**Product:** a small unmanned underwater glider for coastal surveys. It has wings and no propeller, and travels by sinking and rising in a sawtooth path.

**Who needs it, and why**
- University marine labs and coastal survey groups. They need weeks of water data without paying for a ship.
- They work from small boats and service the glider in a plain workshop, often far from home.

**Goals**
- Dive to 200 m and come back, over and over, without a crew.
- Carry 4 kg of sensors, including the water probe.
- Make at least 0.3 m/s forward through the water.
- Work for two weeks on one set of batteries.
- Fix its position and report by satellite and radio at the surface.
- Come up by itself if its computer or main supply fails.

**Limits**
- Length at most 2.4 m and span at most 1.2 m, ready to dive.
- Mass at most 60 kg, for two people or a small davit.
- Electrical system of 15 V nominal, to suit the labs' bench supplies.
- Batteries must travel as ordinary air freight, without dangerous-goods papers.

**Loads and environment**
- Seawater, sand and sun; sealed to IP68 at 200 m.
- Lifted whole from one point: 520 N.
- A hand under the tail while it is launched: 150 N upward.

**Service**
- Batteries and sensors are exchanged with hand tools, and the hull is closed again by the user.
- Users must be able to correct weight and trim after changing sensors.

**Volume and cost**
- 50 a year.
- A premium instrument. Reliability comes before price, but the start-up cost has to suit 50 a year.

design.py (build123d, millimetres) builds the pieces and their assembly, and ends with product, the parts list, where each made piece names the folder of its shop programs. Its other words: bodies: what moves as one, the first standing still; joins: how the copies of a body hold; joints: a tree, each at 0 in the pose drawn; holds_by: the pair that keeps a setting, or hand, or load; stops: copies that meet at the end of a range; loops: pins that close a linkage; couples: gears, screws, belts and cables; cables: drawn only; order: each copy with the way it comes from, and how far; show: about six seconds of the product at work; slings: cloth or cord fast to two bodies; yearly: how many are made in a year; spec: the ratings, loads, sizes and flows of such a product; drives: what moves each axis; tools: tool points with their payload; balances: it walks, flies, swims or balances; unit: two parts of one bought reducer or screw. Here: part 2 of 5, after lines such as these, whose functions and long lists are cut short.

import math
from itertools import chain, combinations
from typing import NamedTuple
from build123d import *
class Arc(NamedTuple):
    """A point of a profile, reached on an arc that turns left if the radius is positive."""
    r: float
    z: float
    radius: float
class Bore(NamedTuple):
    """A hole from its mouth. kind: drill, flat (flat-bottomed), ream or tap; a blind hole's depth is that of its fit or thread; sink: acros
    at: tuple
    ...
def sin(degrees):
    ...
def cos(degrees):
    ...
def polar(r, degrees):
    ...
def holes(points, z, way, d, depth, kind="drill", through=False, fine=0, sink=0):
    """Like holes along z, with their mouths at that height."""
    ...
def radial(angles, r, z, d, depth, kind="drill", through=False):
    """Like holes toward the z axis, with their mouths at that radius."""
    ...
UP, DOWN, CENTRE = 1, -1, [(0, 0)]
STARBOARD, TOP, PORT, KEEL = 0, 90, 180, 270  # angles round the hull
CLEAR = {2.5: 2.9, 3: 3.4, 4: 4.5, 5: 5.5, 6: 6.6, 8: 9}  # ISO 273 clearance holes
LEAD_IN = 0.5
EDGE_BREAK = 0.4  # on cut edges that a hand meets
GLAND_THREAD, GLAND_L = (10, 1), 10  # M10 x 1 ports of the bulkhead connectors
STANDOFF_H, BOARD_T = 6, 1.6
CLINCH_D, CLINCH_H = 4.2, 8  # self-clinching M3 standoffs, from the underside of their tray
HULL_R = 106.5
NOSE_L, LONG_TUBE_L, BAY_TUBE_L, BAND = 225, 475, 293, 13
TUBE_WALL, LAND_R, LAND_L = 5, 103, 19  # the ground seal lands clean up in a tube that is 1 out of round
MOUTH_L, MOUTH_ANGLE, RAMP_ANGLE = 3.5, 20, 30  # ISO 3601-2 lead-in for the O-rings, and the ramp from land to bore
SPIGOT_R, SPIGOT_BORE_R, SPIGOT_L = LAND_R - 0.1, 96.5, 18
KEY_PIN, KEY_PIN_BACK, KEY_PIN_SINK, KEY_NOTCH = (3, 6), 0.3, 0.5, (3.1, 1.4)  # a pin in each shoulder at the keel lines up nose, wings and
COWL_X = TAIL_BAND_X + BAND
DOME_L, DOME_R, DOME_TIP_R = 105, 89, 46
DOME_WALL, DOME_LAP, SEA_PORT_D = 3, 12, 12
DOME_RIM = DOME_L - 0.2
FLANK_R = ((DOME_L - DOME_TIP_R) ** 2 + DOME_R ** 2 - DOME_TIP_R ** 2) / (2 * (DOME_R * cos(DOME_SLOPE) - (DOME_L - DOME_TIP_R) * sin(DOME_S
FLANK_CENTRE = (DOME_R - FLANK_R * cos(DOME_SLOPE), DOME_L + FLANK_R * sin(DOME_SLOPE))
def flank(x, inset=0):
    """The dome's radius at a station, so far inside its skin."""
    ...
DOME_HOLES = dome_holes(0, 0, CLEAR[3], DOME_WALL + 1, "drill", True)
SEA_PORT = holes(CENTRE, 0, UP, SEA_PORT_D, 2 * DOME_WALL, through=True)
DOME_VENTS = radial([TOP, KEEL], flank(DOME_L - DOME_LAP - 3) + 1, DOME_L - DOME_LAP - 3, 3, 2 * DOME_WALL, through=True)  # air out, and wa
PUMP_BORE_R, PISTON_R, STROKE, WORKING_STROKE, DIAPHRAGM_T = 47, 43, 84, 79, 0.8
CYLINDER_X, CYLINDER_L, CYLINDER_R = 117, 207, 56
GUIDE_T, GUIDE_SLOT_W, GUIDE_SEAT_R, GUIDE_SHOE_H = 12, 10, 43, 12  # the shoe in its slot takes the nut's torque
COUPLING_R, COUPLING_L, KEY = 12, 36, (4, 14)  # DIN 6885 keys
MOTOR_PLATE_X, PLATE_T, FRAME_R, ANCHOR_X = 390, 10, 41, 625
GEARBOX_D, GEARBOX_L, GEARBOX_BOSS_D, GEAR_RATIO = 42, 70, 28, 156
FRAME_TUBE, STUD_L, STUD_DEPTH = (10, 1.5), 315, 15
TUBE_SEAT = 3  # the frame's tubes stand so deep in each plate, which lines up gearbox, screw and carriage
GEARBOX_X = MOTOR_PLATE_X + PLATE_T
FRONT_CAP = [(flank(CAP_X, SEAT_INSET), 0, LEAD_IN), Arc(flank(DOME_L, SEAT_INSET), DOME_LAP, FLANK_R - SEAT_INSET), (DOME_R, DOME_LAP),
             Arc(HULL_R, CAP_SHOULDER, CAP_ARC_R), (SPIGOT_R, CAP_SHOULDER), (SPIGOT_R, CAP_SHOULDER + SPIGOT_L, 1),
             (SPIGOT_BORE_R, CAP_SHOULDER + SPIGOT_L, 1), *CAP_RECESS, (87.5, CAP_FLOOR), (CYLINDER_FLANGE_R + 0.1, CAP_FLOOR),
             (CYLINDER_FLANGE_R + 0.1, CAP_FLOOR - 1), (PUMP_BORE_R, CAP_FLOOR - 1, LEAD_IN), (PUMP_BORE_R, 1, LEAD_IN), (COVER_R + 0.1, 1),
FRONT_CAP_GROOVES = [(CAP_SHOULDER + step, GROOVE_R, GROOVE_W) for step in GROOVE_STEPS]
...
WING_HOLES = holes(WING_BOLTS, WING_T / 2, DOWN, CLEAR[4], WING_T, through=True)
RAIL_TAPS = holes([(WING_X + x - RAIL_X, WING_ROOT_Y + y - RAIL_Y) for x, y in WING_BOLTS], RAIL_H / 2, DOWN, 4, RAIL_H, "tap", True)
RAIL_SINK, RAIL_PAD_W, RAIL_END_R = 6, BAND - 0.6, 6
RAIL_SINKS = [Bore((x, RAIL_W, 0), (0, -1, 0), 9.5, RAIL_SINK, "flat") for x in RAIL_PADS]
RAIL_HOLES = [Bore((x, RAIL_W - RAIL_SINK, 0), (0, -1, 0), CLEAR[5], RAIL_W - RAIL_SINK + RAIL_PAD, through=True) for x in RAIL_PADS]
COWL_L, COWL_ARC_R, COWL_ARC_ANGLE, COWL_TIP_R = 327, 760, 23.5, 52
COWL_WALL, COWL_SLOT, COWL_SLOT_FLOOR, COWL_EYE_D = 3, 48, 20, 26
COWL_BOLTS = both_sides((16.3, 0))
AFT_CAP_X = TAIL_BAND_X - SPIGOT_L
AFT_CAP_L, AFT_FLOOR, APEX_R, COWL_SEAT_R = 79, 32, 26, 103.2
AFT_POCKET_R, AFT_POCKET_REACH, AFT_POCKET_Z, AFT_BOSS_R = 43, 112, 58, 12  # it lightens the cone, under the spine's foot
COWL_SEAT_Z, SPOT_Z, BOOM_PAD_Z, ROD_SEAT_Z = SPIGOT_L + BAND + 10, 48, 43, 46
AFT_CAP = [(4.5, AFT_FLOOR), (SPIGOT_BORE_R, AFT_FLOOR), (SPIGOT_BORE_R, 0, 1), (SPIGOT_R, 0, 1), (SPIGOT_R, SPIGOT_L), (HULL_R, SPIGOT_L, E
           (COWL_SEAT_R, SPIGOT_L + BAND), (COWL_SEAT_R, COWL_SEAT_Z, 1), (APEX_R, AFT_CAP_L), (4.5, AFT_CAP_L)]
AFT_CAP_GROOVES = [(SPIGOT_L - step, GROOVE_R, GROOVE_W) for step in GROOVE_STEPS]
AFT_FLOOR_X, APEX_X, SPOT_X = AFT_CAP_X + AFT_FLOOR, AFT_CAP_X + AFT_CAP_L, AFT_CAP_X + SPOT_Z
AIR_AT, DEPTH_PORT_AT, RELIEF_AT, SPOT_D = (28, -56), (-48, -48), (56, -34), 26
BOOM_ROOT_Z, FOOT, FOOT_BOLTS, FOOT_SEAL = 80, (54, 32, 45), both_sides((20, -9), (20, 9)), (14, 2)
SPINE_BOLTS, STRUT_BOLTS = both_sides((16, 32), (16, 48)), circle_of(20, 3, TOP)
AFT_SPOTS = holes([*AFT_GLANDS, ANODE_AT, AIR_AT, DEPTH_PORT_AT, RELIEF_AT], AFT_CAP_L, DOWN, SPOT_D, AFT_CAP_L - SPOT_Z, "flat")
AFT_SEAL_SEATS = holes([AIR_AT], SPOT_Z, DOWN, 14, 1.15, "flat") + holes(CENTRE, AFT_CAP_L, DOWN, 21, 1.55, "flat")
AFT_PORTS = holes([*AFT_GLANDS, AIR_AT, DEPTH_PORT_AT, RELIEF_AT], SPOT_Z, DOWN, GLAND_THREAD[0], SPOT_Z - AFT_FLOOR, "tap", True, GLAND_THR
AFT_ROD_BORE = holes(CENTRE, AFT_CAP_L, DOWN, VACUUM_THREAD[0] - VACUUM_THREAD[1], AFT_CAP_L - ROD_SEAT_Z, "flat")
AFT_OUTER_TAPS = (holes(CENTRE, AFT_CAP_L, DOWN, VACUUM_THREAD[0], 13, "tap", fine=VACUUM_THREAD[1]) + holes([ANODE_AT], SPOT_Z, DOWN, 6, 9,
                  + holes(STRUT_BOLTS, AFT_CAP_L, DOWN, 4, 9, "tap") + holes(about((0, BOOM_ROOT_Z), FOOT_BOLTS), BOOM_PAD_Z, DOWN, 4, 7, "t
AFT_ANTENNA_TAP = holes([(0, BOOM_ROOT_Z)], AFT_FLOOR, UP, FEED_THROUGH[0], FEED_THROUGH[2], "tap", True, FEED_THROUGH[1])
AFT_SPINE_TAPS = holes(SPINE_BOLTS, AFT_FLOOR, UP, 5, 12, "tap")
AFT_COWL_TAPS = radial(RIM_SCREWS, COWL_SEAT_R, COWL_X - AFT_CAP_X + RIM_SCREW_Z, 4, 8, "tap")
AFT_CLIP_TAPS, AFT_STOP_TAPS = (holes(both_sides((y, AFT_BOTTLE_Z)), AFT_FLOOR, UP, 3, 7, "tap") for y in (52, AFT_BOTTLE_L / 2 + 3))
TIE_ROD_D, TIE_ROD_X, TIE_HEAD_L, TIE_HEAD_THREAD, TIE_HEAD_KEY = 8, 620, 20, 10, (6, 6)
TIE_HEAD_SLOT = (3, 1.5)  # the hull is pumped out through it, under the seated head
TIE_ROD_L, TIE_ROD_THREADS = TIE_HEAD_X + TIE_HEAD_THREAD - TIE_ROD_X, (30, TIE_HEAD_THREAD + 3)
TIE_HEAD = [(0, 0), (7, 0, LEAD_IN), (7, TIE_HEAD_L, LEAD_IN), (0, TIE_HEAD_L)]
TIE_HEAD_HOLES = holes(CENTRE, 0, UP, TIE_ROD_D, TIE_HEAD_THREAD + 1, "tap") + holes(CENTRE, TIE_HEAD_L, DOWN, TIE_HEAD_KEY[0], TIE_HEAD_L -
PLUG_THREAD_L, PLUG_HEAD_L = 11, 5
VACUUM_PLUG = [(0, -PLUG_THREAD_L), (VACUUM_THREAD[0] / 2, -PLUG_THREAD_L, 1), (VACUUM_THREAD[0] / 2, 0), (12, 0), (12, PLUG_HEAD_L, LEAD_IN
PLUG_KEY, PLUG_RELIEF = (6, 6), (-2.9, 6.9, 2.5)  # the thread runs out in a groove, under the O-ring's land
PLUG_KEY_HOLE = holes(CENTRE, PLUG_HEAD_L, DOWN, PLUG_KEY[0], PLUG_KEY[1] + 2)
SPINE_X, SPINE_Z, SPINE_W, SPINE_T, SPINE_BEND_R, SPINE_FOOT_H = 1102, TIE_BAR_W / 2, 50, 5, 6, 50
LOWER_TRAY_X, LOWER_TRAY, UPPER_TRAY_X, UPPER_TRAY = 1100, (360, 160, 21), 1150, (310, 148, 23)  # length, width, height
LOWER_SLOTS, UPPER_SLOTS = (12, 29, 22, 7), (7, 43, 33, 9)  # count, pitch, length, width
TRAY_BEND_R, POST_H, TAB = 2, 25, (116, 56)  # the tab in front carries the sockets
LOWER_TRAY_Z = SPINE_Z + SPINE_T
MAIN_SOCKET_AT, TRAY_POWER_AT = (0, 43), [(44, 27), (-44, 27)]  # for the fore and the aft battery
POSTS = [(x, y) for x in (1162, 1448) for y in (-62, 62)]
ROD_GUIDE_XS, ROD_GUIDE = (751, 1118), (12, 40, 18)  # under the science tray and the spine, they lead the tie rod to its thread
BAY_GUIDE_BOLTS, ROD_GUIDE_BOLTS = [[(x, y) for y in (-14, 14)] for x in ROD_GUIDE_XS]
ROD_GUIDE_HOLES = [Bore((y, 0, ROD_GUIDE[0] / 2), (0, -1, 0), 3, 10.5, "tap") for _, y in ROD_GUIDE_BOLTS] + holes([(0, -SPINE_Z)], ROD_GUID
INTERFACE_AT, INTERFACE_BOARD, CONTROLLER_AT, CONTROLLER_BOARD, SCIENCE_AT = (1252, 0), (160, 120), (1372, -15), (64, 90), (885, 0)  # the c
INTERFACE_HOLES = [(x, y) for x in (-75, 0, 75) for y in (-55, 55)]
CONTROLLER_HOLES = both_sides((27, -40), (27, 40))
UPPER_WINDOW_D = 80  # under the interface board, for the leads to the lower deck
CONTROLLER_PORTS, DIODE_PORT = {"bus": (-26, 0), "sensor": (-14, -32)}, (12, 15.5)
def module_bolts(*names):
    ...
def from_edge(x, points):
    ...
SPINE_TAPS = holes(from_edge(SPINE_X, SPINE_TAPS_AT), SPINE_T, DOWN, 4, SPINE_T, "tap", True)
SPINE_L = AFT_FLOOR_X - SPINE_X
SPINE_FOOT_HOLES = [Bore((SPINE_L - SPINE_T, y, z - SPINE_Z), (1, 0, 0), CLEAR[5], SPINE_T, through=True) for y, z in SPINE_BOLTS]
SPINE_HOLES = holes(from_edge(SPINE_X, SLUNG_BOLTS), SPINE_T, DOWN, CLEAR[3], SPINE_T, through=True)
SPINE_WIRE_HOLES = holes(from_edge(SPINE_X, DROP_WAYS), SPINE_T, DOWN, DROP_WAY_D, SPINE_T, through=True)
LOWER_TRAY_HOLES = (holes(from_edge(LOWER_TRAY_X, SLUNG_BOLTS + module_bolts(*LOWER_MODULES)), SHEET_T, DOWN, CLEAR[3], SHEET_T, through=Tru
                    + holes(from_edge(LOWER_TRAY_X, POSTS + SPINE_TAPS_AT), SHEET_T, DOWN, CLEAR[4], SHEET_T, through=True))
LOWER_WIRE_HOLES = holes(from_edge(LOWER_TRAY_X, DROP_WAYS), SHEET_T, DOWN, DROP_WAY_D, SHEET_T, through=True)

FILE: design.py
TAB_HOLES = [Bore((0, y, z - LOWER_TRAY_Z), (-1, 0, 0), d + 0.4, TRAY_BEND_R + SHEET_T, through=True) for (y, z), d in ((MAIN_SOCKET_AT, MAIN_SOCKET), *[(at, POWER_SOCKET) for at in TRAY_POWER_AT])]
UPPER_TRAY_HOLES = (holes(from_edge(UPPER_TRAY_X, POSTS), SHEET_T, DOWN, CLEAR[4], SHEET_T, through=True)
                    + holes(from_edge(UPPER_TRAY_X, module_bolts("Attitude sensor")), SHEET_T, DOWN, CLEAR[3], SHEET_T, through=True)
                    + holes(from_edge(UPPER_TRAY_X, [INTERFACE_AT]), SHEET_T, DOWN, UPPER_WINDOW_D, SHEET_T, through=True))
UPPER_FEET, SCIENCE_FEET = about(INTERFACE_AT, INTERFACE_HOLES) + about(CONTROLLER_AT, CONTROLLER_HOLES), about(SCIENCE_AT, CONTROLLER_HOLES)
UPPER_CLINCH_HOLES = holes(from_edge(UPPER_TRAY_X, UPPER_FEET), SHEET_T, DOWN, CLINCH_D, SHEET_T, through=True)
SCIENCE_TRAY_HOLES = holes(SCIENCE_BOLTS, SHEET_T, DOWN, CLEAR[4], SHEET_T, through=True)
SCIENCE_MODULE_HOLES = holes(from_edge(SCIENCE_TRAY_X, module_bolts("Probe electronics") + BAY_GUIDE_BOLTS), SHEET_T, DOWN, CLEAR[3], SHEET_T, through=True)
SCIENCE_CLINCH_HOLES = holes(from_edge(SCIENCE_TRAY_X, SCIENCE_FEET), SHEET_T, DOWN, CLINCH_D, SHEET_T, through=True)

# Boom, fin and rudder. Places along the boom count from its root on the aft cap
BOOM_X = AFT_CAP_X + BOOM_PAD_Z
BOOM_RISE, BOOM_D, BOOM_START, SHOE_AT, SHOE_L = 4, 19, 5, 398, 184
BOOM_WALL, SHOE_SPIGOT_D, SHOE_SPIGOT_L = 4, 16, 30  # boom and foot bear 150 N at the fin
HINGE_AT, HINGE_LEAN, RUDDER_RANGE, RUDDER_STOP = 522, 21, 25, 28
HINGE_TO_BOOM = HINGE_LEAN + BOOM_RISE
SHOE_TOP, SHOE_BOTTOM, SHOE_DECK, SHOE_STEP, TENON_FLOOR = 6.5, -3, 6, 62, -3
TENON_AT, TENON, LEAD_WAY_D = 46, (22, 9, 2.4), 7  # the fin's socket and the way of the antenna leads
FIN_BOLTS = (74, 100)
FIN_X, FIN_Z, FIN_SWEEP, FIN_T, FIN_TAIL = 1925, 115, 22.5, 14, 10
FIN_FLARE = [(137, 14), (146, 17), (154, 30), (160, 52), (164, 70)]  # height above the fin's foot, thickness
FIN_H, FIN_CAP_H, FIN_CAP_X, FIN_CAP_CHORD = FIN_FLARE[-1][0], 17, 62, 110
PATCH_AT, PATCH, PATCH_SINK, WHIP_STEPS = 101, (44, 10), 3, (-14, 16)  # antennas inside the fin
HELIX, WHIP = (7, 140), (4, 115)  # the beacon's is wound as a helix, since a straight dipole for 401 MHz would be longer than the fin
WELL, WELL_DEPTH, WHIP_SINK = (46, 9), 16, 5  # where the leads turn down to the whips
RUDDER_CHORD, RUDDER_R, RUDDER_TAIL, RUDDER_GAP, RUDDER_TIP_R, RUDDER_TOP = 50, 5.5, 2, 3, 8, FIN_Z + FIN_H
HEEL = (9, 34)  # the notch at the fin's foot: ahead of the gap, and up the hinge
TONGUES, TONGUE_H = (50, 96), 12  # along the hinge: they bridge the gap
TONGUE_ANGLE, TONGUE_R = 25, 2.6  # their flanks are the rudder's stops
RUDDER_FOOT, LUG_AT, LUG_H, LUG_R = 11.5, 154, 12, 6.5  # along the hinge
STOCK_D, STOCK_DEPTH, BUSH_D, TOP_PIN = 5, 32, 8, (5, 28)
LEVER_R, LEVER_T, LEVER_HUB_R, LEVER_TIP_R, TILLER_TOP = 14, 5, 6, 4, -8
EYE_T, EYE_W, EYE_L, EYE_THREAD, PIVOT_D, FLOAT = 4.9, 8, 19, 8, 4, 0.05  # FLOAT: on each side of eyes and stock
LINK_L, PUSHROD_D = 400, 4  # the rod buckles at 150 N, over twice what the motor's clutch lets it bear
CONDUIT, CONDUIT_START, CONDUIT_L = (13, 0.8), 36, 330
CLIP_PLACES, CLIP_WALL, PLAY = (215, 388), 2.4, 0.2
LINK_TO_LEVER = HINGE_TO_BOOM
TILLER_PIN = TILLER_TOP - LEVER_T - FLOAT - EYE_T / 2
FOOT_SOCKET = [Bore((0, FOOT[2] * math.tan(math.radians(BOOM_RISE)), FOOT[2]), (0, -sin(BOOM_RISE), -cos(BOOM_RISE)), BOOM_D + 0.1, FOOT[2] / cos(BOOM_RISE) - BOOM_START, "flat")]
FOOT_EAR_T, FOOT_BOSS_D, FOOT_BOSS_AT = 6, 28, (0, 1.7)
FOOT_HOLES = holes(FOOT_BOLTS, FOOT_EAR_T, DOWN, CLEAR[4], FOOT_EAR_T, through=True)
FOOT_WIRE_HOLE = holes(CENTRE, 0, UP, 11, BOOM_START + 2, through=True)
FOOT_GROOVE = (sum(FOOT_SEAL) / 2, 2.6, 1.5)  # middle radius, width, depth
# Three short pins keep fin and crank upright on the boom, and lock its sockets. They are bonded into blind holes, so that none reaches the dry bore
BOOM_PIN, SHOE_PIN, FOOT_PIN_AT, BRACKET_PIN_AT, SHOE_PIN_AT = (3, 6), (3, 4), 27, 56, SHOE_AT - 15
PIN_HOLE_D, BOOM_PIN_FLOOR, SHOE_PIN_FLOOR = BOOM_PIN[0] + 0.1, 7.5, 6.3  # floors: from the boom's axis
BOOM_L = SHOE_AT - BOOM_START


def blind_pin_hole(r, z, floor):
    return radial([STARBOARD], r, z, PIN_HOLE_D, r - floor, "flat")


BOOM_PIN_HOLES = [hole for at in (FOOT_PIN_AT, BRACKET_PIN_AT) for hole in blind_pin_hole(BOOM_D / 2, at - BOOM_START, BOOM_PIN_FLOOR)]
BOOM_SHOE_HOLE = radial([STARBOARD], BOOM_D / 2, SHOE_PIN_AT - BOOM_START, PIN_HOLE_D, BOOM_WALL, through=True)
FOOT_PIN_HOLE = [Bore((FOOT_BOSS_D / 2, FOOT_PIN_AT * sin(BOOM_RISE), FOOT_PIN_AT * cos(BOOM_RISE)), (-1, 0, 0), PIN_HOLE_D, FOOT_BOSS_D / 2 - BOOM_PIN_FLOOR, through=True)]
SHOE_PIN_HOLE = blind_pin_hole(SHOE_SPIGOT_D / 2, SHOE_PIN_AT - SHOE_AT, SHOE_PIN_FLOOR)
BOOM_SOCKET = holes(CENTRE, BOOM_L, DOWN, SHOE_SPIGOT_D, SHOE_SPIGOT_L + 1)
SHOE = [(0, -SHOE_SPIGOT_L), (SHOE_SPIGOT_D / 2 - 0.06, -SHOE_SPIGOT_L, LEAD_IN), (SHOE_SPIGOT_D / 2 - 0.06, 0), (BOOM_D / 2, 0), (BOOM_D / 2, SHOE_L - 6), Arc(BOOM_D / 2 - 6, SHOE_L, 6), (0, SHOE_L)]
SHOE_BORE = holes(CENTRE, -SHOE_SPIGOT_L, UP, 9.5, SHOE_SPIGOT_L + TENON_AT, "flat")
SHOE_HOLES = [Bore((0, SHOE_BOTTOM, z), (0, 1, 0), CLEAR[4], SHOE_TOP - SHOE_BOTTOM, through=True) for z in FIN_BOLTS]
SHOE_SPOT_D, SHOE_SPOT_FLOOR, SHOE_SPOT_DEPTH, SHOE_SEAT_L = 10, 4.7, 5, 10.5  # the bush's seat starts on a spot face square to the hinge, under the rudder's foot


def down_hinge(height, d, depth, kind, through=False):
    """A hole in the shoe, from so far up the rudder's hinge."""
    y, z = polar(height, HINGE_TO_BOOM)
    return [Bore((0, y, HINGE_AT - SHOE_AT + z), (0, *polar(-1, HINGE_TO_BOOM)), d, depth, kind, through)]


SHOE_SPOT = down_hinge(SHOE_SPOT_FLOOR + SHOE_SPOT_DEPTH, SHOE_SPOT_D, SHOE_SPOT_DEPTH, "flat")
SHOE_BUSH_SEAT = down_hinge(SHOE_SPOT_FLOOR, BUSH_D, SHOE_SEAT_L, "ream", True)
LOWER_BUSH_BORE = 5.05  # pressed in, it closes to 5
LOWER_BUSH = bush(BUSH_D / 2 + 0.03, LOWER_BUSH_BORE / 2, RUDDER_FOOT - TILLER_TOP - 2 * FLOAT, 0.3)
UPPER_BUSH = bush(BUSH_D / 2 - 0.1, STOCK_D / 2 + 0.05, LUG_H, 0.3)
STOCK_L = RUDDER_FOOT + STOCK_DEPTH - TILLER_TOP + LEVER_T
SHAFT_R, SHAFT_FLAT = STOCK_D / 2 - 0.03, 2
STOCK = [(0, 0), (SHAFT_R, 0, 0.3), (SHAFT_R, STOCK_L, 0.3), (0, STOCK_L)]
CROSS_PIN, CROSS_PIN_SINK = (2, 10), 8  # below the top of the stock
RUDDER_PIN_HOLE = radial([TOP], RUDDER_R, RUDDER_FOOT + STOCK_DEPTH - CROSS_PIN_SINK, CROSS_PIN[0] + 0.1, 2 * RUDDER_R, through=True)
STOCK_PIN_HOLE = radial([TOP], STOCK_D / 2, STOCK_L - CROSS_PIN_SINK, CROSS_PIN[0], STOCK_D, "ream", True)
INSERT_D, FIN_INSERT_L, BRACKET_INSERT_L = 6, 10, 4.5  # bonded brass inserts, M4
LEVER_HOLES = holes(CENTRE, LEVER_T, DOWN, STOCK_D, LEVER_T, "ream", True) + holes([(0, LEVER_R)], LEVER_T, DOWN, 3, LEVER_T, "tap", True)
LEVER_TAP = radial([KEEL], LEVER_HUB_R, LEVER_T / 2, 3, LEVER_HUB_R - SHAFT_FLAT, "tap", True)
EYE_HOLES = [Bore((0, EYE_T / 2, 0), (0, -1, 0), PIVOT_D + 0.05, EYE_T, through=True), Bore((*polar(EYE_L, LINK_TO_LEVER), 0), (*polar(-1, LINK_TO_LEVER), 0), PUSHROD_D, EYE_THREAD + 1, "tap")]
PUSHROD_L, PUSHROD_THREADS = LINK_L - 2 * (EYE_L - EYE_THREAD), (EYE_THREAD + 7,) * 2

# Steering unit: a gear motor in a sealed can, on an axis that is parallel to the rudder's
CAN_R, CAN_BORE_R, CAN_L, CAN_FLOOR = 16, 14, 99, GLAND_L
NECK_R, NECK_H, HEAD_FLANGE, HEAD_L, MOTOR_SEAT_Z = 11, 12, 4, 27, -17
HEAD_SEAL, SHAFT_SEAL, STEERING_SHAFT_R = (25, 1.5), (8, 1.5), 3.97
CAN_SCREW_Z, HEAD_GROOVE = -7.5, (-15, 12.8, 2)  # the groove's middle, root radius and width
CAN_MOUTH_R, CAN_MOUTH_Z = 14.6, -10.5  # the O-ring passes the screw holes untouched, and is squeezed on a ramp beyond them
SHAFT_BUSH_R, SHAFT_BUSH_BORE, SHAFT_BUSH_L, SEAL_ROOM = 5.25, 8.05, 6, 2  # two bushes with the O-ring between them keep the shaft off the aluminium
SHAFT_BUSH_Z, HEAD_LIP_R = NECK_H - 2 * SHAFT_BUSH_L - SEAL_ROOM, 4.5
SHAFT_BUSH = bush(SHAFT_BUSH_R + 0.03, SHAFT_BUSH_BORE / 2, SHAFT_BUSH_L, 0.2)
HUB_ROOM_R, HUB_ROOM_Z = 6.25, -3
THRUST_WASHER, E_CLIP = (8.4, 16, 1.6), (6, 12, 0.7)  # DIN 6799: they keep the sea's 100 N on the shaft off the motor
E_CLIP_Z = NECK_H + THRUST_WASHER[2]
E_CLIP_GROOVE, CRANK_Z = (E_CLIP_Z + E_CLIP[2] / 2 + 0.05, E_CLIP[0] / 2, E_CLIP[2] + 0.1), E_CLIP_Z + 2
CRANK_PIN = CRANK_Z + LEVER_T + FLOAT + EYE_T / 2
STEERING_HEAD = [(SMALL_MOTOR_D / 2 + 0.03, -HEAD_L, LEAD_IN), (CAN_BORE_R - 0.05, -HEAD_L, LEAD_IN), (CAN_BORE_R - 0.05, CAN_MOUTH_Z + PLAY), (CAN_MOUTH_R - 0.05, CAN_MOUTH_Z + PLAY),
                 (CAN_MOUTH_R - 0.05, -HEAD_FLANGE), (CAN_R, -HEAD_FLANGE), (CAN_R, 0, 0.3), (NECK_R, 0), (NECK_R, NECK_H, LEAD_IN),
                 (SHAFT_BUSH_R + 1.2 * math.tan(math.radians(MOUTH_ANGLE)), NECK_H), (SHAFT_BUSH_R, NECK_H - 1.2), (SHAFT_BUSH_R, SHAFT_BUSH_Z), (HEAD_LIP_R, SHAFT_BUSH_Z), (HEAD_LIP_R, HUB_ROOM_Z),
                 (HUB_ROOM_R, HUB_ROOM_Z), (HUB_ROOM_R, MOTOR_SEAT_Z), (SMALL_MOTOR_D / 2 + 0.03, MOTOR_SEAT_Z)]
HEAD_CAN_TAPS = radial([STARBOARD, PORT], CAN_MOUTH_R, CAN_SCREW_Z, 2.5, 4.6, "tap")
HEAD_MOTOR_TAPS = radial([TOP, KEEL], CAN_BORE_R, -22, 2.5, CAN_BORE_R - SMALL_MOTOR_D / 2 + 0.2, "tap", True)
HEAD_DIMPLE = radial([KEEL], NECK_R, NECK_H / 2, 4.1, 1)  # for the bracket's set screw
STEERING_CAN = [(0, -CAN_L), (CAN_R, -CAN_L, 1), (CAN_R, -HEAD_FLANGE), (CAN_MOUTH_R, -HEAD_FLANGE, 0.3), (CAN_MOUTH_R, CAN_MOUTH_Z),
                (CAN_BORE_R, CAN_MOUTH_Z - (CAN_MOUTH_R - CAN_BORE_R) / math.tan(math.radians(MOUTH_ANGLE))), (CAN_BORE_R, CAN_FLOOR - CAN_L), (0, CAN_FLOOR - CAN_L)]
CAN_GLAND_TAP = holes(CENTRE, -CAN_L, UP, GLAND_THREAD[0], CAN_FLOOR, "tap", True, GLAND_THREAD[1])
CAN_HOLES = radial([STARBOARD, PORT], CAN_R, CAN_SCREW_Z, CLEAR[2.5], CAN_R - CAN_MOUTH_R + 0.3, through=True)
HUB_Z = MOTOR_SEAT_Z + SMALL_MOTOR_BOSS[1] + 0.5
STEERING_SHAFT = [(0, HUB_Z), (5.5, HUB_Z, 0.3), (5.5, HUB_ROOM_Z - PLAY, 0.3), (STEERING_SHAFT_R, HUB_ROOM_Z - PLAY), (STEERING_SHAFT_R, CRANK_Z, 0.3), (SHAFT_R, CRANK_Z), (SHAFT_R, CRANK_Z + LEVER_T, 0.3), (0, CRANK_Z + LEVER_T)]
STEERING_SHAFT_BORE = holes(CENTRE, HUB_Z, UP, SMALL_SHAFT_D, 12, "ream")
STEERING_SHAFT_TAP = radial([TOP], 5.5, -9, 3, 4.2, "tap", True)
SLEEVE_R, SLEEVE_SPAN, FAIRING_L = 12.5, (47, 100), 76
BRACKET_SEAT = radial([KEEL], CAN_R, NECK_H / 2, INSERT_D + 0.1, CAN_R - NECK_R + 0.5, through=True)

# Tail: strut, drop weight, power plug and air bladder
STRUT_D, STRUT_START, STRUT_SOCKET, STRUT_PIN_Z, STRUT_BOSS_R, SOCKET_PIN = 14, 8, 24, 20, 15, (3, 24)


def pin_hole(r, z):
    """Right across a round piece, from starboard."""
    return radial([STARBOARD], r, z, SOCKET_PIN[0], 2 * r, "ream", True)


STRUT_FLANGE = [(APEX_R - 1, 0, LEAD_IN), (APEX_R - 1, 5, LEAD_IN), (STRUT_BOSS_R, 5), (STRUT_BOSS_R, STRUT_START + STRUT_SOCKET, 1), (STRUT_D / 2 + 0.05, STRUT_START + STRUT_SOCKET, LEAD_IN),
                (STRUT_D / 2 + 0.05, STRUT_START), (5, STRUT_START), (5, STRUT_START - 2), (12.5, STRUT_START - 2), (12.5, 0)]
STRUT_FLANGE_HOLES, FLANGE_PIN_HOLE = holes(STRUT_BOLTS, 5, DOWN, CLEAR[4], 5, through=True), pin_hole(STRUT_BOSS_R, STRUT_PIN_Z)
# The burn wire is a link in tension on the holder's axis. One end is screwed into the weight's stem; a clip holds the other ahead of a bulkhead.
# Between them its bare length lies in an open window, so one break frees the weight. To arm it, the weight is pushed home and the clip slipped on
HOLDER_R, HOLDER_L, HOLDER_FLOOR, HOLDER_BORE_D, WEIGHT_R, WEIGHT_L = 20, 196, 54, 25, 12.3, 116
PLUG_WINDOW, WIRE_WINDOW, WINDOW_H, WINDOW_R = (21, 36), (40, 50), 20, 4.2  # from and to along the holder
HOLDER_BOLT_Z, HOLDER_SPOT = 10, (14, 1.5)  # a bolt through holder and strut bears the bladder's 470 N
HOLDER_X = COWL_X + COWL_L - COWL_WALL - HOLDER_L
STRUT_END = HOLDER_X - APEX_X - STRUT_START
STRUT_L = STRUT_END + PLUG_WINDOW[0] - 2
STRUT_HOLES = pin_hole(STRUT_D / 2, STRUT_PIN_Z - STRUT_START) + radial([STARBOARD], STRUT_D / 2, STRUT_END + HOLDER_BOLT_Z, CLEAR[5], STRUT_D, through=True)
SPRING = dict(wire=1.8, outer=24, active_coils=14, free_length=145, fitted_length=40)  # 63 N, and it pushes until the weight is out of the holder
WEIGHT_X = HOLDER_X + HOLDER_FLOOR + SPRING["fitted_length"]
WEIGHT_STEM = (5, SPRING["fitted_length"] - 0.5)  # radius and length: pushed home, it meets the floor
BURN_WIRE_D, BURN_BARE, BURN_END_D, BURN_PIN, BURN_STUD, BURN_CLIP = 0.8, 8, 6, (2, 4), (4, 8), (5, 11, 0.7)  # the clip is DIN 6799
BURN_PLUG, BURN_PLUG_Z, BURN_PLUG_REACH = (8, 6), 32, 12
HOLDER = [(0, 0), (HOLDER_R, 0, 2), (HOLDER_R, HOLDER_L, LEAD_IN), (0, HOLDER_L)]
HOLDER_BORES = (holes(CENTRE, HOLDER_L, DOWN, HOLDER_BORE_D, HOLDER_L - HOLDER_FLOOR, "flat") + holes(CENTRE, 0, UP, STRUT_D + 0.25, PLUG_WINDOW[0] + 1, "flat")
                + holes(CENTRE, PLUG_WINDOW[0], UP, BURN_END_D + 0.3, HOLDER_FLOOR - PLUG_WINDOW[0], through=True))
HOLDER_END_TAPS = holes(COWL_BOLTS, HOLDER_L, DOWN, 3, 13, "tap")
HOLDER_SPOTS = radial([STARBOARD, PORT], HOLDER_R, HOLDER_BOLT_Z, *HOLDER_SPOT, "flat")
HOLDER_BOLT_HOLES = radial([STARBOARD, PORT], HOLDER_R - HOLDER_SPOT[1], HOLDER_BOLT_Z, CLEAR[5], HOLDER_R - STRUT_D / 2, through=True)
FLOOD_HOLES = [hole for z in (10, 30) for hole in radial(range(45, 360, 90), HOLDER_R, HOLDER_FLOOR + z, 10, 9, through=True)]  # together they are wider than the bore, so that the sea follows the weight
DROP_WEIGHT = [(0, -WEIGHT_STEM[1]), (WEIGHT_STEM[0], -WEIGHT_STEM[1], LEAD_IN), (WEIGHT_STEM[0], 0), (WEIGHT_R, 0, LEAD_IN), (WEIGHT_R, WEIGHT_L - 5), Arc(WEIGHT_R - 5, WEIGHT_L, 5), (0, WEIGHT_L)]
WEIGHT_TAP = holes(CENTRE, -WEIGHT_STEM[1], UP, BURN_STUD[0], BURN_STUD[1] + 1.5, "tap")
POWER_PLUG_Z, POWER_PLUG_D, POWER_SOCKET_X, POWER_PLUG_X, POWER_PLUG_L, PLUG_CLIP_X = 31, 15, 1762, 1826, 62, 1802
GO_PLUG = [(5, 0), (POWER_PLUG_D / 2, 0), (POWER_PLUG_D / 2, 20), (4, 28), (4, POWER_PLUG_L - 8), (5.5, POWER_PLUG_L - 6), (5.5, POWER_PLUG_L, 1), (0, POWER_PLUG_L), (0, 10), (5, 10)]
STEM_R, STEM_L, STEM_COLLAR, STEM_THREAD_L, BARB_END, BARB_R = 7.45, 34, 6, 12, -28, 2.5
NECK_BORE, NECK_GROOVE, BARB_GROOVE = 15, (26, 7, 5), (-18, 2.1, 10)  # the clip draws the bladder's neck into its groove; the 6 x 4 hose closes behind the barb
AIR_STEM = [(0, BARB_END), (BARB_R, BARB_END, 0.6), (BARB_R, -STEM_THREAD_L), (GLAND_THREAD[0] / 2, -STEM_THREAD_L, 0.7), (GLAND_THREAD[0] / 2, 0), (9.1, 0), (9.1, STEM_COLLAR, 0.3), (STEM_R, STEM_COLLAR), (STEM_R, STEM_L, 1), (0, STEM_L)]
STEM_BORES = holes(CENTRE, STEM_L, DOWN, 5, STEM_L + 9, "flat") + holes(CENTRE, BARB_END, UP, 2.5, -BARB_END - 9, through=True)
STEM_FLATS, STEM_HEXAGON, STEM_RELIEF = 16, range(0, 360, 60), (-2.2, 4.25, 2)  # a deep socket reaches it in its spot face
# The bladder is one seamless bag with its neck, moulded in the crescent that it fills between holder and cowling. Drawn, it holds 1.3 litres; 0.4 bar stretches it to 1.4
BLADDER_X, BLADDER_L, BLADDER_REACH, BLADDER_GAP, BLADDER_WALL, BLADDER_EDGE_R = 1560, 238, 38, 1, 2, 8  # reach: from the keel to the middle of each lobe
DENT_AT, DENT_L, DENT_R = (-7, -58), 62, 16  # where it gives way to the steering can: the corner, the length and the fillets
NECK_Z, NECK_D = 20, NECK_BORE + 2 * BLADDER_WALL  # the neck starts so far along the stem
NECK_PORT = holes([AIR_AT], SPOT_X + NECK_Z - COWL_X, UP, NECK_BORE, BLADDER_X - SPOT_X - NECK_Z + BLADDER_WALL, through=True)


# Frames
HULL = Pos(0, 0, HULL_R) * Rot(0, 0, 90)  # it lies on its keel, nose toward -y


def level(x, y=0, z=0):
    return HULL * Pos(x, y, z)


def in_hull(frame):
    return (HULL.inverse() * frame).position


def station(x, across=(0, 0)):
    """Its z points aft."""
    return level(x, *across) * Location(Plane.YZ)


def facing_forward(x, across=(0, 0)):
    return station(x, across) * Rot(0, 180, 0)


BOOM = level(BOOM_X, 0, BOOM_ROOT_Z) * Rot(0, -BOOM_RISE, 0)
HINGE = BOOM * Pos(HINGE_AT, 0, 0) * Rot(0, HINGE_TO_BOOM, 0)
LINK_END = HINGE * Pos(0, -LEVER_R, TILLER_PIN)
LINK = LINK_END * Rot(0, -LINK_TO_LEVER, 0) * Pos(-LINK_L, 0, 0)
STEERING = LINK * Rot(0, LINK_TO_LEVER, 0) * Pos(0, -LEVER_R, -CRANK_PIN)
FIN = level(FIN_X, 0, FIN_Z)
SHOE_FRAME = BOOM * Pos(SHOE_AT, 0, 0) * Location(Plane.YZ)


# Features that many pieces share
LOW = (Align.CENTER, Align.CENTER, Align.MIN)
HIGH = (Align.CENTER, Align.CENTER, Align.MAX)


def corners(profile):
    """A closed profile with its chamfers drawn out: a third number on a point is a chamfer."""
    points = []
    for before, point, after in zip(profile[-1:] + profile, profile, profile[1:] + profile[:1]):
        if isinstance(point, Arc) or len(point) == 2:
            points.append(point)
            continue
        for other in (before, after):
            share = point[2] / math.dist(point[:2], other[:2])
            points.append((point[0] + (other[0] - point[0]) * share, point[1] + (other[1] - point[1]) * share))
    return points


def half_section(profile):
    """The sketch of a turned piece, from its points (r, z)."""
    points = corners(profile)
    with BuildSketch(Plane.XZ) as sketch:
        with BuildLine():
            for start, end in zip(points[-1:] + points, points):
                if isinstance(end, Arc):
                    RadiusArc(start[:2], end[:2], -end.radius)
                else:
                    Line(start[:2], end)
        make_face()
    return sketch.sketch


def seats(*patterns):
    """A place at the mouth of each hole, with z pointing out of it."""
    return [Location(Plane(hole.at, z_dir=-Vector(hole.way))) for hole in chain(*patterns)]


def drill(*patterns):
    """Cuts holes into the part that is being built."""
    for hole in chain(*patterns):
        with Locations(*seats([hole])):
            Cylinder(hole.d / 2, hole.depth, align=HIGH, mode=Mode.SUBTRACT)
            if hole.kind in ("tap", "ream") and not hole.through:
                Cylinder(hole.pilot[0] / 2, hole.pilot[1], align=HIGH, mode=Mode.SUBTRACT)
            if hole.sink:
                Cone(0, hole.sink / 2, hole.sink / 2, align=HIGH, mode=Mode.SUBTRACT)


def cut_grooves(grooves):
    """Grooves round z, each by its middle, root radius and width."""
    for z, root, width in grooves:
        revolve(half_section([(root, z - width / 2), (root + 8, z - width / 2), (root + 8, z + width / 2), (root, z + width / 2)]), Axis.Z, mode=Mode.SUBTRACT)


def cut_flat(angle, distance, start, end, width=60):
    """A flat along z, so far from the axis."""
    with Locations(Rot(0, 0, angle) * Pos(distance, 0, start)):
        Box(20, width, end - start, align=(Align.MIN, Align.CENTER, Align.MIN), mode=Mode.SUBTRACT)


def cut_hexagon(across, top, depth):
    with Locations((0, 0, top)):
        for turn in (0, 60, 120):
            Box(across, across / math.sqrt(3), depth, rotation=(0, 0, turn + 90), align=HIGH, mode=Mode.SUBTRACT)


def turned(profile, *patterns, grooves=()):
    """A turned piece with its grooves and holes."""
    with BuildPart() as piece:
        revolve(half_section(profile), Axis.Z)
        cut_grooves(grooves)
        drill(*patterns)
    return piece.part


def tube(section, length):
    d, wall = section
    with BuildPart() as piece:
        with BuildSketch():
            Circle(d / 2)
            Circle(d / 2 - wall, mode=Mode.SUBTRACT)
        extrude(amount=length)
    return piece.part


def sector(r, reach):
    """The sketch of a sector that reaches so many degrees to both sides of the keel."""
    with BuildSketch() as sketch:
        with BuildLine():
            arc = CenterArc((0, 0), r, KEEL - reach, 2 * reach)
            Polyline(arc @ 1, (0, 0), arc @ 0)
        make_face()
    return sketch.sketch


# Nose
def dome_line(inset):
    """From the tip to the rim, so far inside the skin."""
    lean = math.degrees(math.atan2(FLANK_CENTRE[1] - DOME_TIP_R, -FLANK_CENTRE[0]))
    tip = DOME_TIP_R - inset
    return [(0, inset), Arc(tip * cos(lean), DOME_TIP_R - tip * sin(lean), tip), Arc(flank(DOME_RIM, inset), DOME_RIM, FLANK_R - inset)]


def dome_body(inset):
    return half_section([*dome_line(inset), (0, DOME_RIM)])


def make_nose_dome():
    with BuildPart() as dome:
        revolve(dome_body(0), Axis.Z)
        revolve(dome_body(DOME_WALL), Axis.Z, mode=Mode.SUBTRACT)
        drill(DOME_HOLES, SEA_PORT, DOME_VENTS)
    return dome.part


def make_front_cap():
    return turned(FRONT_CAP, CAP_CYLINDER_TAPS, CAP_COVER_TAPS, CAP_GLAND_TAP, CAP_DOME_TAPS, CAP_KEY_HOLE, CAP_PRY_SLOTS, grooves=FRONT_CAP_GROOVES)


def make_port_cover():
    return turned(PORT_COVER, COVER_HOLES, COVER_TAPS)


# Buoyancy pump
def guide_slot():
    with BuildSketch(Plane.XZ.offset(-PUMP_BORE_R + 2)) as slot:
        with Locations((0, GUIDE_SLOT_Z)):
            SlotCenterToCenter(GUIDE_SLOT_L, GUIDE_SLOT_W + 0.2, rotation=90)
    return slot.sketch

def make_pump_cylinder():
    with BuildPart() as cylinder:
        revolve(half_section(CYLINDER), Axis.Z)
        cut_grooves(CYLINDER_WAISTS)
        extrude(guide_slot(), amount=-(CYLINDER_R - PUMP_BORE_R + 3), mode=Mode.SUBTRACT)
        cut_flat(PORT, SOUNDER_FLAT, SOUNDER_Z - SOUNDER_BOX[0] / 2 - 1, SOUNDER_Z + SOUNDER_BOX[0] / 2 + 1)
        drill(CYLINDER_HOLES, CYLINDER_WIRE_HOLE, CYLINDER_END_TAPS, CYLINDER_SIDE_TAPS, CYLINDER_CLIP_TAPS, CYLINDER_STOP_TAPS, CYLINDER_LEAD_TAPS)
    return cylinder.part


def make_piston():
    return turned(PISTON, PISTON_CROWN_TAP, PISTON_NUT_TAPS, grooves=[PISTON_WAIST])


def make_diaphragm_retainer():
    return turned(RETAINER)


def make_guide_disc():
    with BuildPart() as disc:
        revolve(half_section(GUIDE_DISC), Axis.Z)
        cut_flat(TOP, GUIDE_SEAT_R, 0, GUIDE_T, GUIDE_SLOT_W)
        drill(GUIDE_HOLES, GUIDE_POT_TAP, GUIDE_SHOE_TAP)
    return disc.part


def make_guide_shoe():
    with BuildPart() as shoe:
        with BuildSketch():
            RectangleRounded(GUIDE_T, GUIDE_SLOT_W - 0.06, 1)
        extrude(amount=GUIDE_SHOE_H)
        drill(GUIDE_SHOE_HOLE)
    return shoe.part


def make_stop_washer():
    return turned(STOP_WASHER)


def make_pump_endplate():
    return turned(ENDPLATE, ENDPLATE_HOLES, ENDPLATE_SEATS, ENDPLATE_TAPS)


def make_pump_coupling():
    with BuildPart() as coupling:
        revolve(half_section(COUPLING), Axis.Z)
        Box(KEYWAY_TO, KEY[0], COUPLING_L, align=(Align.MIN, Align.CENTER, Align.MIN), mode=Mode.SUBTRACT)
        drill(COUPLING_TAPS)
    return coupling.part


def make_motor_spacer():
    return turned(MOTOR_SPACER)


def make_frame_tube():
    return tube(FRAME_TUBE, ANCHOR_X - GEARBOX_X + 2 * TUBE_SEAT)


def make_motor_plate():
    with BuildPart() as plate:
        with BuildSketch() as outline:
            Circle(FRAME_R)
            Rectangle(2 * TOWER[0], TOWER[1], align=(Align.CENTER, Align.MIN))
            fillet(outline.vertices().group_by(Axis.Y)[-1], 16)
            fillet(outline.vertices().filter_by_position(Axis.Y, 10, 30), 10)
        extrude(amount=PLATE_T)
        drill(MOTOR_PLATE_SEATS, MOTOR_PLATE_HOLES, GEARBOX_HOLES, CUP_HOLES, SPACER_SEATS, RAIL_SEATS)
    return plate.part


def make_anchor_plate():
    return turned(ANCHOR_PLATE, ANCHOR_HOLES, ANCHOR_SEATS, ANCHOR_ROD_TAP)


# Pitch drive
def make_motor_cup():
    return turned(MOTOR_CUP, CUP_MOTOR_HOLES, CUP_TAPS, CUP_KEY_HOLES)


def make_pitch_coupling():
    return turned(PITCH_COUPLING, PITCH_COUPLING_BORES, PITCH_COUPLING_TAPS)


def make_front_stop():
    return tube(STOP_TUBE, FRONT_STOP_END - GEARBOX_X)


def make_aft_stop():
    return tube(STOP_TUBE, ANCHOR_X - AFT_STOP_X)


def make_carriage():
    with BuildPart() as carriage:
        with BuildSketch() as outline:
            with Locations((0, CARRIAGE_LOW)):
                Rectangle(2 * CARRIAGE_HALF, CARRIAGE_HIGH - CARRIAGE_LOW, align=(Align.CENTER, Align.MIN))
            fillet(outline.vertices(), 5)
            Circle(GEARBOX_D / 2 + 2, mode=Mode.SUBTRACT)
        extrude(amount=CARRIAGE_L)
        drill(CARRIAGE_BORES, CARRIAGE_FRONT_TAPS, CARRIAGE_PACK_TAPS)
    return carriage.part


# Battery frames
def cut_seats(sticks, top, depth):
    """Seats for the sticks' ends, in the plate that is being built."""
    drill(stick_seats(sticks, top, depth))
    for gaps, width in ((seat_bridges(sticks), SEAT_BRIDGE_W), (seat_mouths(sticks), SEAT_MOUTH_W)):
        for a, b in gaps:
            with Locations(Pos(*a, top) * Rot(0, 0, math.degrees(math.atan2(b[1] - a[1], b[0] - a[0])))):
                Box(math.dist(a, b), width, depth, align=(Align.MIN, Align.CENTER, Align.MAX), mode=Mode.SUBTRACT)


def pitch_end_outline():
    with BuildSketch() as outline:
        Circle(PACK_R)
        Circle(PACK_BORE_R, mode=Mode.SUBTRACT)
        Rectangle(2 * PACK_GAP, 2 * PACK_R, align=(Align.CENTER, Align.MIN), mode=Mode.SUBTRACT)
        fillet(outline.vertices().group_by(Axis.Y)[-1], 4)
    return outline.sketch


def aft_end_outline():
    with BuildSketch() as outline:
        add(sector(PACK_R, AFT_PACK_REACH))
        Circle(PACK_BORE_R, mode=Mode.SUBTRACT)
        fillet(outline.vertices().filter_by(lambda v: v.Y > -20), 4)
    return outline.sketch


def end_plate_holes(sticks, studs):
    return holes(studs, 0, UP, CLEAR[4], END_PLATE_T, through=True) + holes(sticks, 0, UP, 2 * STICK_LEAD_WAY_R, PACK_PLATE_T, "flat", True)


def end_plate(outline, sticks, studs):
    """Its outer face is z = 0."""
    with BuildPart() as plate:
        extrude(outline, amount=END_PLATE_T)
        cut_seats(sticks, END_PLATE_T, END_SEAT_DEPTH)
        drill(end_plate_holes(sticks, studs), PACK_BOARD_TAPS)
    return plate.part


def make_pitch_end_plate():
    return end_plate(pitch_end_outline(), PITCH_STICKS, PITCH_STUDS)


def make_aft_end_plate():
    return end_plate(aft_end_outline(), AFT_STICKS, AFT_STUDS)


def make_pack_spacer():
    return tube(PACK_SPACER, PACK_SPACER_L)


def make_aft_spacer():
    return tube(PACK_SPACER, AFT_SPACER_L)


def make_stick_pad():
    """At its free length."""
    return tube(STICK_PAD, PAD_L)


def make_skid():
    return turned(SKID, SKID_HOLE)


def make_pitch_mid_plate():
    """The bridge that the carriage drives, and a rim that steadies the outer sticks."""
    row, step = OUTER_ROW
    window = sector(row + 5, 6 * step)
    with BuildPart() as plate:
        with BuildSketch():
            Circle(PACK_R)
            Circle(INNER_ROW[0] - 5, mode=Mode.SUBTRACT)
            add(window, mode=Mode.SUBTRACT)
            with BuildLine(mode=Mode.PRIVATE) as path:
                CenterArc((0, 0), row, KEEL - 7 * step, 14 * step)
            SlotArc(path.edge(), SEAT_BRIDGE_W, mode=Mode.SUBTRACT)
            with Locations(*PITCH_STICKS):
                Circle(STICK_SEAT_R, mode=Mode.SUBTRACT)
            with Locations(PITCH_AT):
                Circle(LEAD_SCREW_D / 2 + 2, mode=Mode.SUBTRACT)
        extrude(amount=PACK_PLATE_T)
        drill(PACK_HOLES, MID_STUD_HOLES)
    return plate.part


def roll_outline():
    body, opening = sector(PACK_R, ROLL_SLOT_ANGLE + ROLL_RANGE + 8), sector(ROLL_SLOT_R - 12, 180 - AFT_PACK_REACH - 5)
    slots = [(ROLL_SLOT_R, KEEL + side * ROLL_SLOT_ANGLE, ROLL_RANGE, CLEAR[6]) for side in (-1, 1)] + [(-ROLL_PILOT_AT[1], KEEL, ROLL_RANGE + 1, PILOT_SLOT_W)]
    with BuildSketch() as outline:
        add(body)
        Circle(PACK_BORE_R, mode=Mode.SUBTRACT)
        add(opening, rotation=180, mode=Mode.SUBTRACT)
        for r, middle, reach, width in slots:
            with BuildLine(mode=Mode.PRIVATE) as path:
                CenterArc((0, 0), r, middle - reach, 2 * reach)
            SlotArc(path.edge(), width, mode=Mode.SUBTRACT)
    return outline.sketch


def make_roll_plate():
    """The aft battery's front plate: its arc slots set the roll trim."""
    with BuildPart() as plate:
        extrude(roll_outline(), amount=ROLL_PLATE_T)
        cut_seats(AFT_STICKS, ROLL_PLATE_T, ROLL_SEAT_DEPTH)
        drill(ROLL_PLATE_TAPS)
    return plate.part


# Hull and payload bay
def tube_end(length=0, way=UP):
    """From the mouth over the seal land to the bore."""
    mouth, ramp = MOUTH_L * math.tan(math.radians(MOUTH_ANGLE)), (LAND_R - HULL_R + TUBE_WALL) / math.tan(math.radians(RAMP_ANGLE))
    return [(r, length + way * z) for r, z in ((LAND_R + mouth, 0), (LAND_R, MOUTH_L), (LAND_R, LAND_L), (HULL_R - TUBE_WALL, LAND_L + ramp))]


def tube_profile(length):
    return [(HULL_R, 0, EDGE_BREAK), (HULL_R, length, EDGE_BREAK), *tube_end(length, DOWN), *tube_end()[::-1]]


def make_long_hull_tube():
    with BuildPart() as hull_tube:
        revolve(half_section(tube_profile(LONG_TUBE_L)), Axis.Z)
        with Locations((0, -HULL_R, 0), (0, -HULL_R, LONG_TUBE_L)):
            Box(KEY_NOTCH[0], 2 * TUBE_WALL, 2 * KEY_NOTCH[1], mode=Mode.SUBTRACT)
    return hull_tube.part


def make_bay_tube():
    return turned(tube_profile(BAY_TUBE_L))


def ring_window(r, start, end):
    with BuildSketch() as sketch:
        add(sector(r, (end - start) / 2), rotation=(start + end) / 2 - KEEL)
        fillet(sketch.vertices().sort_by_distance((0, 0))[1:], WINDOW_CORNER_R)
    return sketch.sketch


def ring(flats, wall_windows, web_windows, *patterns):
    with BuildPart() as piece:
        revolve(half_section(RING), Axis.Z)
        cut_grooves(RING_GROOVES)
        for angles in wall_windows:
            extrude(Pos(0, 0, WEB_T) * ring_window(WALL_WINDOW_R, *angles), amount=RING_STEP - WEB_T, mode=Mode.SUBTRACT)
        for angles in web_windows:
            extrude(ring_window(WEB_RIM_R, *angles), amount=WEB_T, mode=Mode.SUBTRACT)
        for angle in flats:
            cut_flat(angle, FLAT_R, SPIGOT_L, SPIGOT_L + BAND)
        drill(RING_BAR_SINKS, RING_BAR_HOLES, RING_RAIL_TAPS, RING_KEY_HOLE, RING_PRY_SLOTS, *patterns)
    return piece.part


def make_front_ring():
    return ring(FRONT_RING_FLATS, FRONT_WALL_WINDOWS, FRONT_WEB_WINDOWS, FRONT_RING_PORTS, WEIGHT_BAR_HOLES)


def make_aft_ring():
    return ring(AFT_RING_FLATS, AFT_WALL_WINDOWS, AFT_WEB_WINDOWS, WEIGHT_BAR_TAPS, AFT_RING_TAPS, ROLL_PILOT_HOLE)


def make_tie_bar():
    with BuildPart() as bar:
        Box(TIE_BAR_W, TIE_BAR_W, TIE_BAR_L, align=LOW)
        drill(TIE_BAR_TAPS)
    return bar.part


def make_weight_disc():
    """Its slot opens along x."""
    with BuildPart() as disc:
        with BuildSketch() as outline:
            Circle(WEIGHT_DISC[0] / 2)
            with Locations((WEIGHT_DISC[0] / 2, 0)):
                SlotCenterToCenter(WEIGHT_DISC[0], WEIGHT_SLOT_W, mode=Mode.SUBTRACT)
            fillet(outline.vertices().group_by(Axis.X)[-1], 3)
        extrude(amount=WEIGHT_DISC[1])
    return disc.part


def make_guard_plate():
    with BuildPart() as plate:
        with BuildSketch():
            Circle(GUARD_R)
            for centre, d in HARNESS_HOLES:
                with Locations(centre):
                    Circle(d / 2, mode=Mode.SUBTRACT)
            Circle(TIE_ROD_D / 2 + 2, mode=Mode.SUBTRACT)
            with Locations(*ROLL_BOLTS, ROLL_PILOT_AT):
                Circle(CLEAR[6] / 2, mode=Mode.SUBTRACT)
            with Locations(*GUARD_BOLTS):
                Circle(CLEAR[4] / 2, mode=Mode.SUBTRACT)
            with PolarLocations(GUARD_R, 4, 45):  # finger notches
                Circle(8, mode=Mode.SUBTRACT)
        extrude(amount=GUARD_T)
    return plate.part


def make_science_tray():
    with BuildPart() as tray:
        with BuildSketch():
            RectangleRounded(*SCIENCE_TRAY, 4, align=(Align.MIN, Align.CENTER))
        extrude(amount=SHEET_T)
        drill(SCIENCE_TRAY_HOLES, SCIENCE_MODULE_HOLES, SCIENCE_CLINCH_HOLES)
    return tray.part


def make_lifting_bar():
    """Built from the middle of the front ring's flat; x runs aft."""
    width, length, height = LIFT_FOOT
    with BuildPart() as bar:
        with BuildSketch(Plane.XZ) as side:
            with Locations((LIFT_SPAN / 2, LIFT_RELIEF)):
                Rectangle(LIFT_SPAN + length, LIFT_RIB[1], align=(Align.CENTER, Align.MIN))
            fillet(side.vertices().group_by(Axis.Y)[-1], 12)
        extrude(amount=LIFT_RIB[0] / 2, both=True)
        with BuildSketch():
            with Locations((0, 0), (LIFT_SPAN, 0)):
                SlotOverall(width, length, rotation=90)
        extrude(amount=height)
        drill(LIFT_FOOT_HOLES, LIFT_EYES)
    return bar.part


def make_wing_rail():
    with BuildPart() as rail:
        with BuildSketch() as plan:
            Rectangle(RAIL_L, RAIL_W, align=Align.MIN)
            fillet(plan.vertices().group_by(Axis.Y)[-1], RAIL_END_R)
            with Locations(*[(x, 0) for x in RAIL_PADS]):
                Rectangle(RAIL_PAD_W, RAIL_PAD, align=(Align.CENTER, Align.MAX))
        extrude(amount=RAIL_H / 2, both=True)
        drill(RAIL_TAPS, RAIL_SINKS, RAIL_HOLES)
    return rail.part


def make_wing():
    with BuildPart() as wing:
        with BuildSketch() as plan:
            Polygon(*WING_OUTLINE, align=None)
            fillet(plan.vertices(), 4)
        extrude(amount=WING_T / 2, both=True)
        chamfer(wing.edges().filter_by(Axis.Z, reverse=True), WING_BEVEL)
        drill(WING_HOLES)
    return wing.part


# Aft cap, tie rod and chassis
def boom_pad():
    with BuildSketch(Plane.XY.offset(BOOM_PAD_Z)) as pad:
        with Locations((0, BOOM_ROOT_Z - FOOT[1] / 2 - 0.5)):
            RectangleRounded(FOOT[0] + 1, 2 * FOOT[1], 7, align=(Align.CENTER, Align.MIN))
    return pad.sketch


def aft_pocket():
    with BuildSketch() as pocket:
        add(sector(AFT_POCKET_R, AFT_POCKET_REACH))
        Circle(AFT_BOSS_R, mode=Mode.SUBTRACT)
        fillet(pocket.vertices().filter_by_position(Axis.Y, 1, AFT_POCKET_R), WINDOW_CORNER_R)
    return pocket.sketch


def make_aft_cap():
    with BuildPart() as cap:
        revolve(half_section(AFT_CAP), Axis.Z)
        cut_grooves(AFT_CAP_GROOVES)
        extrude(boom_pad(), amount=AFT_CAP_L, mode=Mode.SUBTRACT)
        extrude(aft_pocket(), amount=AFT_POCKET_Z, mode=Mode.SUBTRACT)
        drill(AFT_SPOTS, AFT_SEAL_SEATS, AFT_PORTS, AFT_ROD_BORE, AFT_OUTER_TAPS, AFT_ANTENNA_TAP, AFT_SPINE_TAPS, AFT_CLIP_TAPS, AFT_STOP_TAPS, AFT_COWL_TAPS, RING_KEY_HOLE, RING_PRY_SLOTS)
    return cap.part


def make_tie_rod():
    with BuildPart() as rod:
        Cylinder(TIE_ROD_D / 2, TIE_ROD_L, align=LOW)
    return rod.part


def make_tie_rod_head():
    with BuildPart() as head:
        revolve(half_section(TIE_HEAD), Axis.Z)
        drill(TIE_HEAD_HOLES)
        cut_hexagon(TIE_HEAD_KEY[0], TIE_HEAD_L, TIE_HEAD_KEY[1])
        Box(TIE_HEAD_L, *TIE_HEAD_SLOT, align=LOW, mode=Mode.SUBTRACT)
    return head.part


def make_vacuum_plug():
    with BuildPart() as plug:
        revolve(half_section(VACUUM_PLUG), Axis.Z)
        cut_grooves([PLUG_RELIEF])
        drill(PLUG_KEY_HOLE)
        cut_hexagon(PLUG_KEY[0], PLUG_HEAD_L, PLUG_KEY[1])
    return plug.part

def make_spine():
    with BuildPart() as spine:
        with BuildSketch(Plane.XZ) as side:
            Polygon((0, 0), (SPINE_L, 0), (SPINE_L, SPINE_FOOT_H), (SPINE_L - SPINE_T, SPINE_FOOT_H), (SPINE_L - SPINE_T, SPINE_T), (0, SPINE_T), align=None)
            fillet(side.vertices().sort_by_distance((SPINE_L, 0))[0], SPINE_BEND_R + SPINE_T)
            fillet(side.vertices().sort_by_distance((SPINE_L - SPINE_T, SPINE_T))[0], SPINE_BEND_R)
        extrude(amount=SPINE_W / 2, both=True)
        drill(SPINE_TAPS, SPINE_HOLES, SPINE_WIRE_HOLES, SPINE_FOOT_HOLES)
    return spine.part


def channel(size):
    """The section of a tray."""
    _, width, height = size
    with BuildSketch(Plane.YZ) as section:
        RectangleRounded(width, 2 * height, TRAY_BEND_R + SHEET_T, align=(Align.CENTER, Align.MIN))
        with Locations((0, SHEET_T)):
            RectangleRounded(width - 2 * SHEET_T, 2 * height, TRAY_BEND_R, align=(Align.CENTER, Align.MIN), mode=Mode.SUBTRACT)
        Rectangle(width, height, align=(Align.CENTER, Align.MIN), mode=Mode.INTERSECT)
    return section.sketch


def slot_row(size, slots):
    """The middles (x, z) of the lightening slots in a tray's flanges."""
    count, pitch, _, width = slots
    return [(size[0] / 2 + pitch * (k - (count - 1) / 2), size[2] - 3.5 - width / 2) for k in range(count)]


def flange_slots(size, slots):
    with BuildSketch(Plane.XZ) as row:
        with Locations(*slot_row(size, slots)):
            SlotOverall(*slots[2:])
    return row.sketch


def make_lower_tray():
    with BuildPart() as tray:
        extrude(channel(LOWER_TRAY), amount=LOWER_TRAY[0])
        extrude(flange_slots(LOWER_TRAY, LOWER_SLOTS), amount=LOWER_TRAY[1], both=True, mode=Mode.SUBTRACT)
        with BuildSketch(Plane.XZ):
            with BuildLine():
                bend = CenterArc((0, TRAY_BEND_R + SHEET_T), TRAY_BEND_R + SHEET_T, 270, -90)
                inside = CenterArc((0, TRAY_BEND_R + SHEET_T), TRAY_BEND_R, 270, -90)
                Polyline(bend @ 1, (-TRAY_BEND_R - SHEET_T, TAB[1]), (-TRAY_BEND_R, TAB[1]), inside @ 1)
                Line(bend @ 0, inside @ 0)
            make_face()
        extrude(amount=TAB[0] / 2, both=True)
        drill(LOWER_TRAY_HOLES, LOWER_WIRE_HOLES, TAB_HOLES)
    return tray.part


def make_upper_tray():
    with BuildPart() as tray:
        extrude(channel(UPPER_TRAY), amount=UPPER_TRAY[0])
        extrude(flange_slots(UPPER_TRAY, UPPER_SLOTS), amount=UPPER_TRAY[1], both=True, mode=Mode.SUBTRACT)
        drill(UPPER_TRAY_HOLES, UPPER_CLINCH_HOLES)
    return tray.part


def make_rod_guide():
    with BuildPart() as guide:
        with BuildSketch() as outline:
            Rectangle(*ROD_GUIDE[1:], align=(Align.CENTER, Align.MAX))
            fillet(outline.vertices().group_by(Axis.Y)[0], 4)
        extrude(amount=ROD_GUIDE[0])
        drill(ROD_GUIDE_HOLES)
    return guide.part


def board(size, screw_holes, *wire_holes):
    with BuildPart() as piece:
        with BuildSketch():
            Rectangle(*size)
            with Locations(*screw_holes):
                Circle(1.6, mode=Mode.SUBTRACT)
        extrude(amount=BOARD_T)
        drill(*wire_holes)
    return piece.part


def make_interface_board():
    return board(INTERFACE_BOARD, INTERFACE_HOLES)


def make_controller_board():
    return board(CONTROLLER_BOARD, CONTROLLER_HOLES)


def make_diode_board():
    return board(DIODE_BOARD, DIODE_BOARD_HOLES, holes(about(DIODE_PORT, [(-6, 0), (0, 0), (6, 0)]), BOARD_T, DOWN, 2.15, BOARD_T))


# Boom, fin and rudder
def make_boom_foot():
    with BuildPart() as foot:
        with BuildSketch():
            RectangleRounded(*FOOT[:2], 7)
        extrude(amount=FOOT_EAR_T)
        with Locations(FOOT_BOSS_AT):
            Cylinder(FOOT_BOSS_D / 2, FOOT[2], align=LOW)
        with BuildSketch():
            Circle(FOOT_GROOVE[0] + FOOT_GROOVE[1] / 2)
            Circle(FOOT_GROOVE[0] - FOOT_GROOVE[1] / 2, mode=Mode.SUBTRACT)
        extrude(amount=FOOT_GROOVE[2], mode=Mode.SUBTRACT)
        with Locations(*seats(FOOT_SOCKET)):
            Cylinder(FOOT_SOCKET[0].d / 2, 2 * FOOT_SOCKET[0].depth, mode=Mode.SUBTRACT)
        drill(FOOT_HOLES, FOOT_WIRE_HOLE, FOOT_PIN_HOLE)
    return foot.part
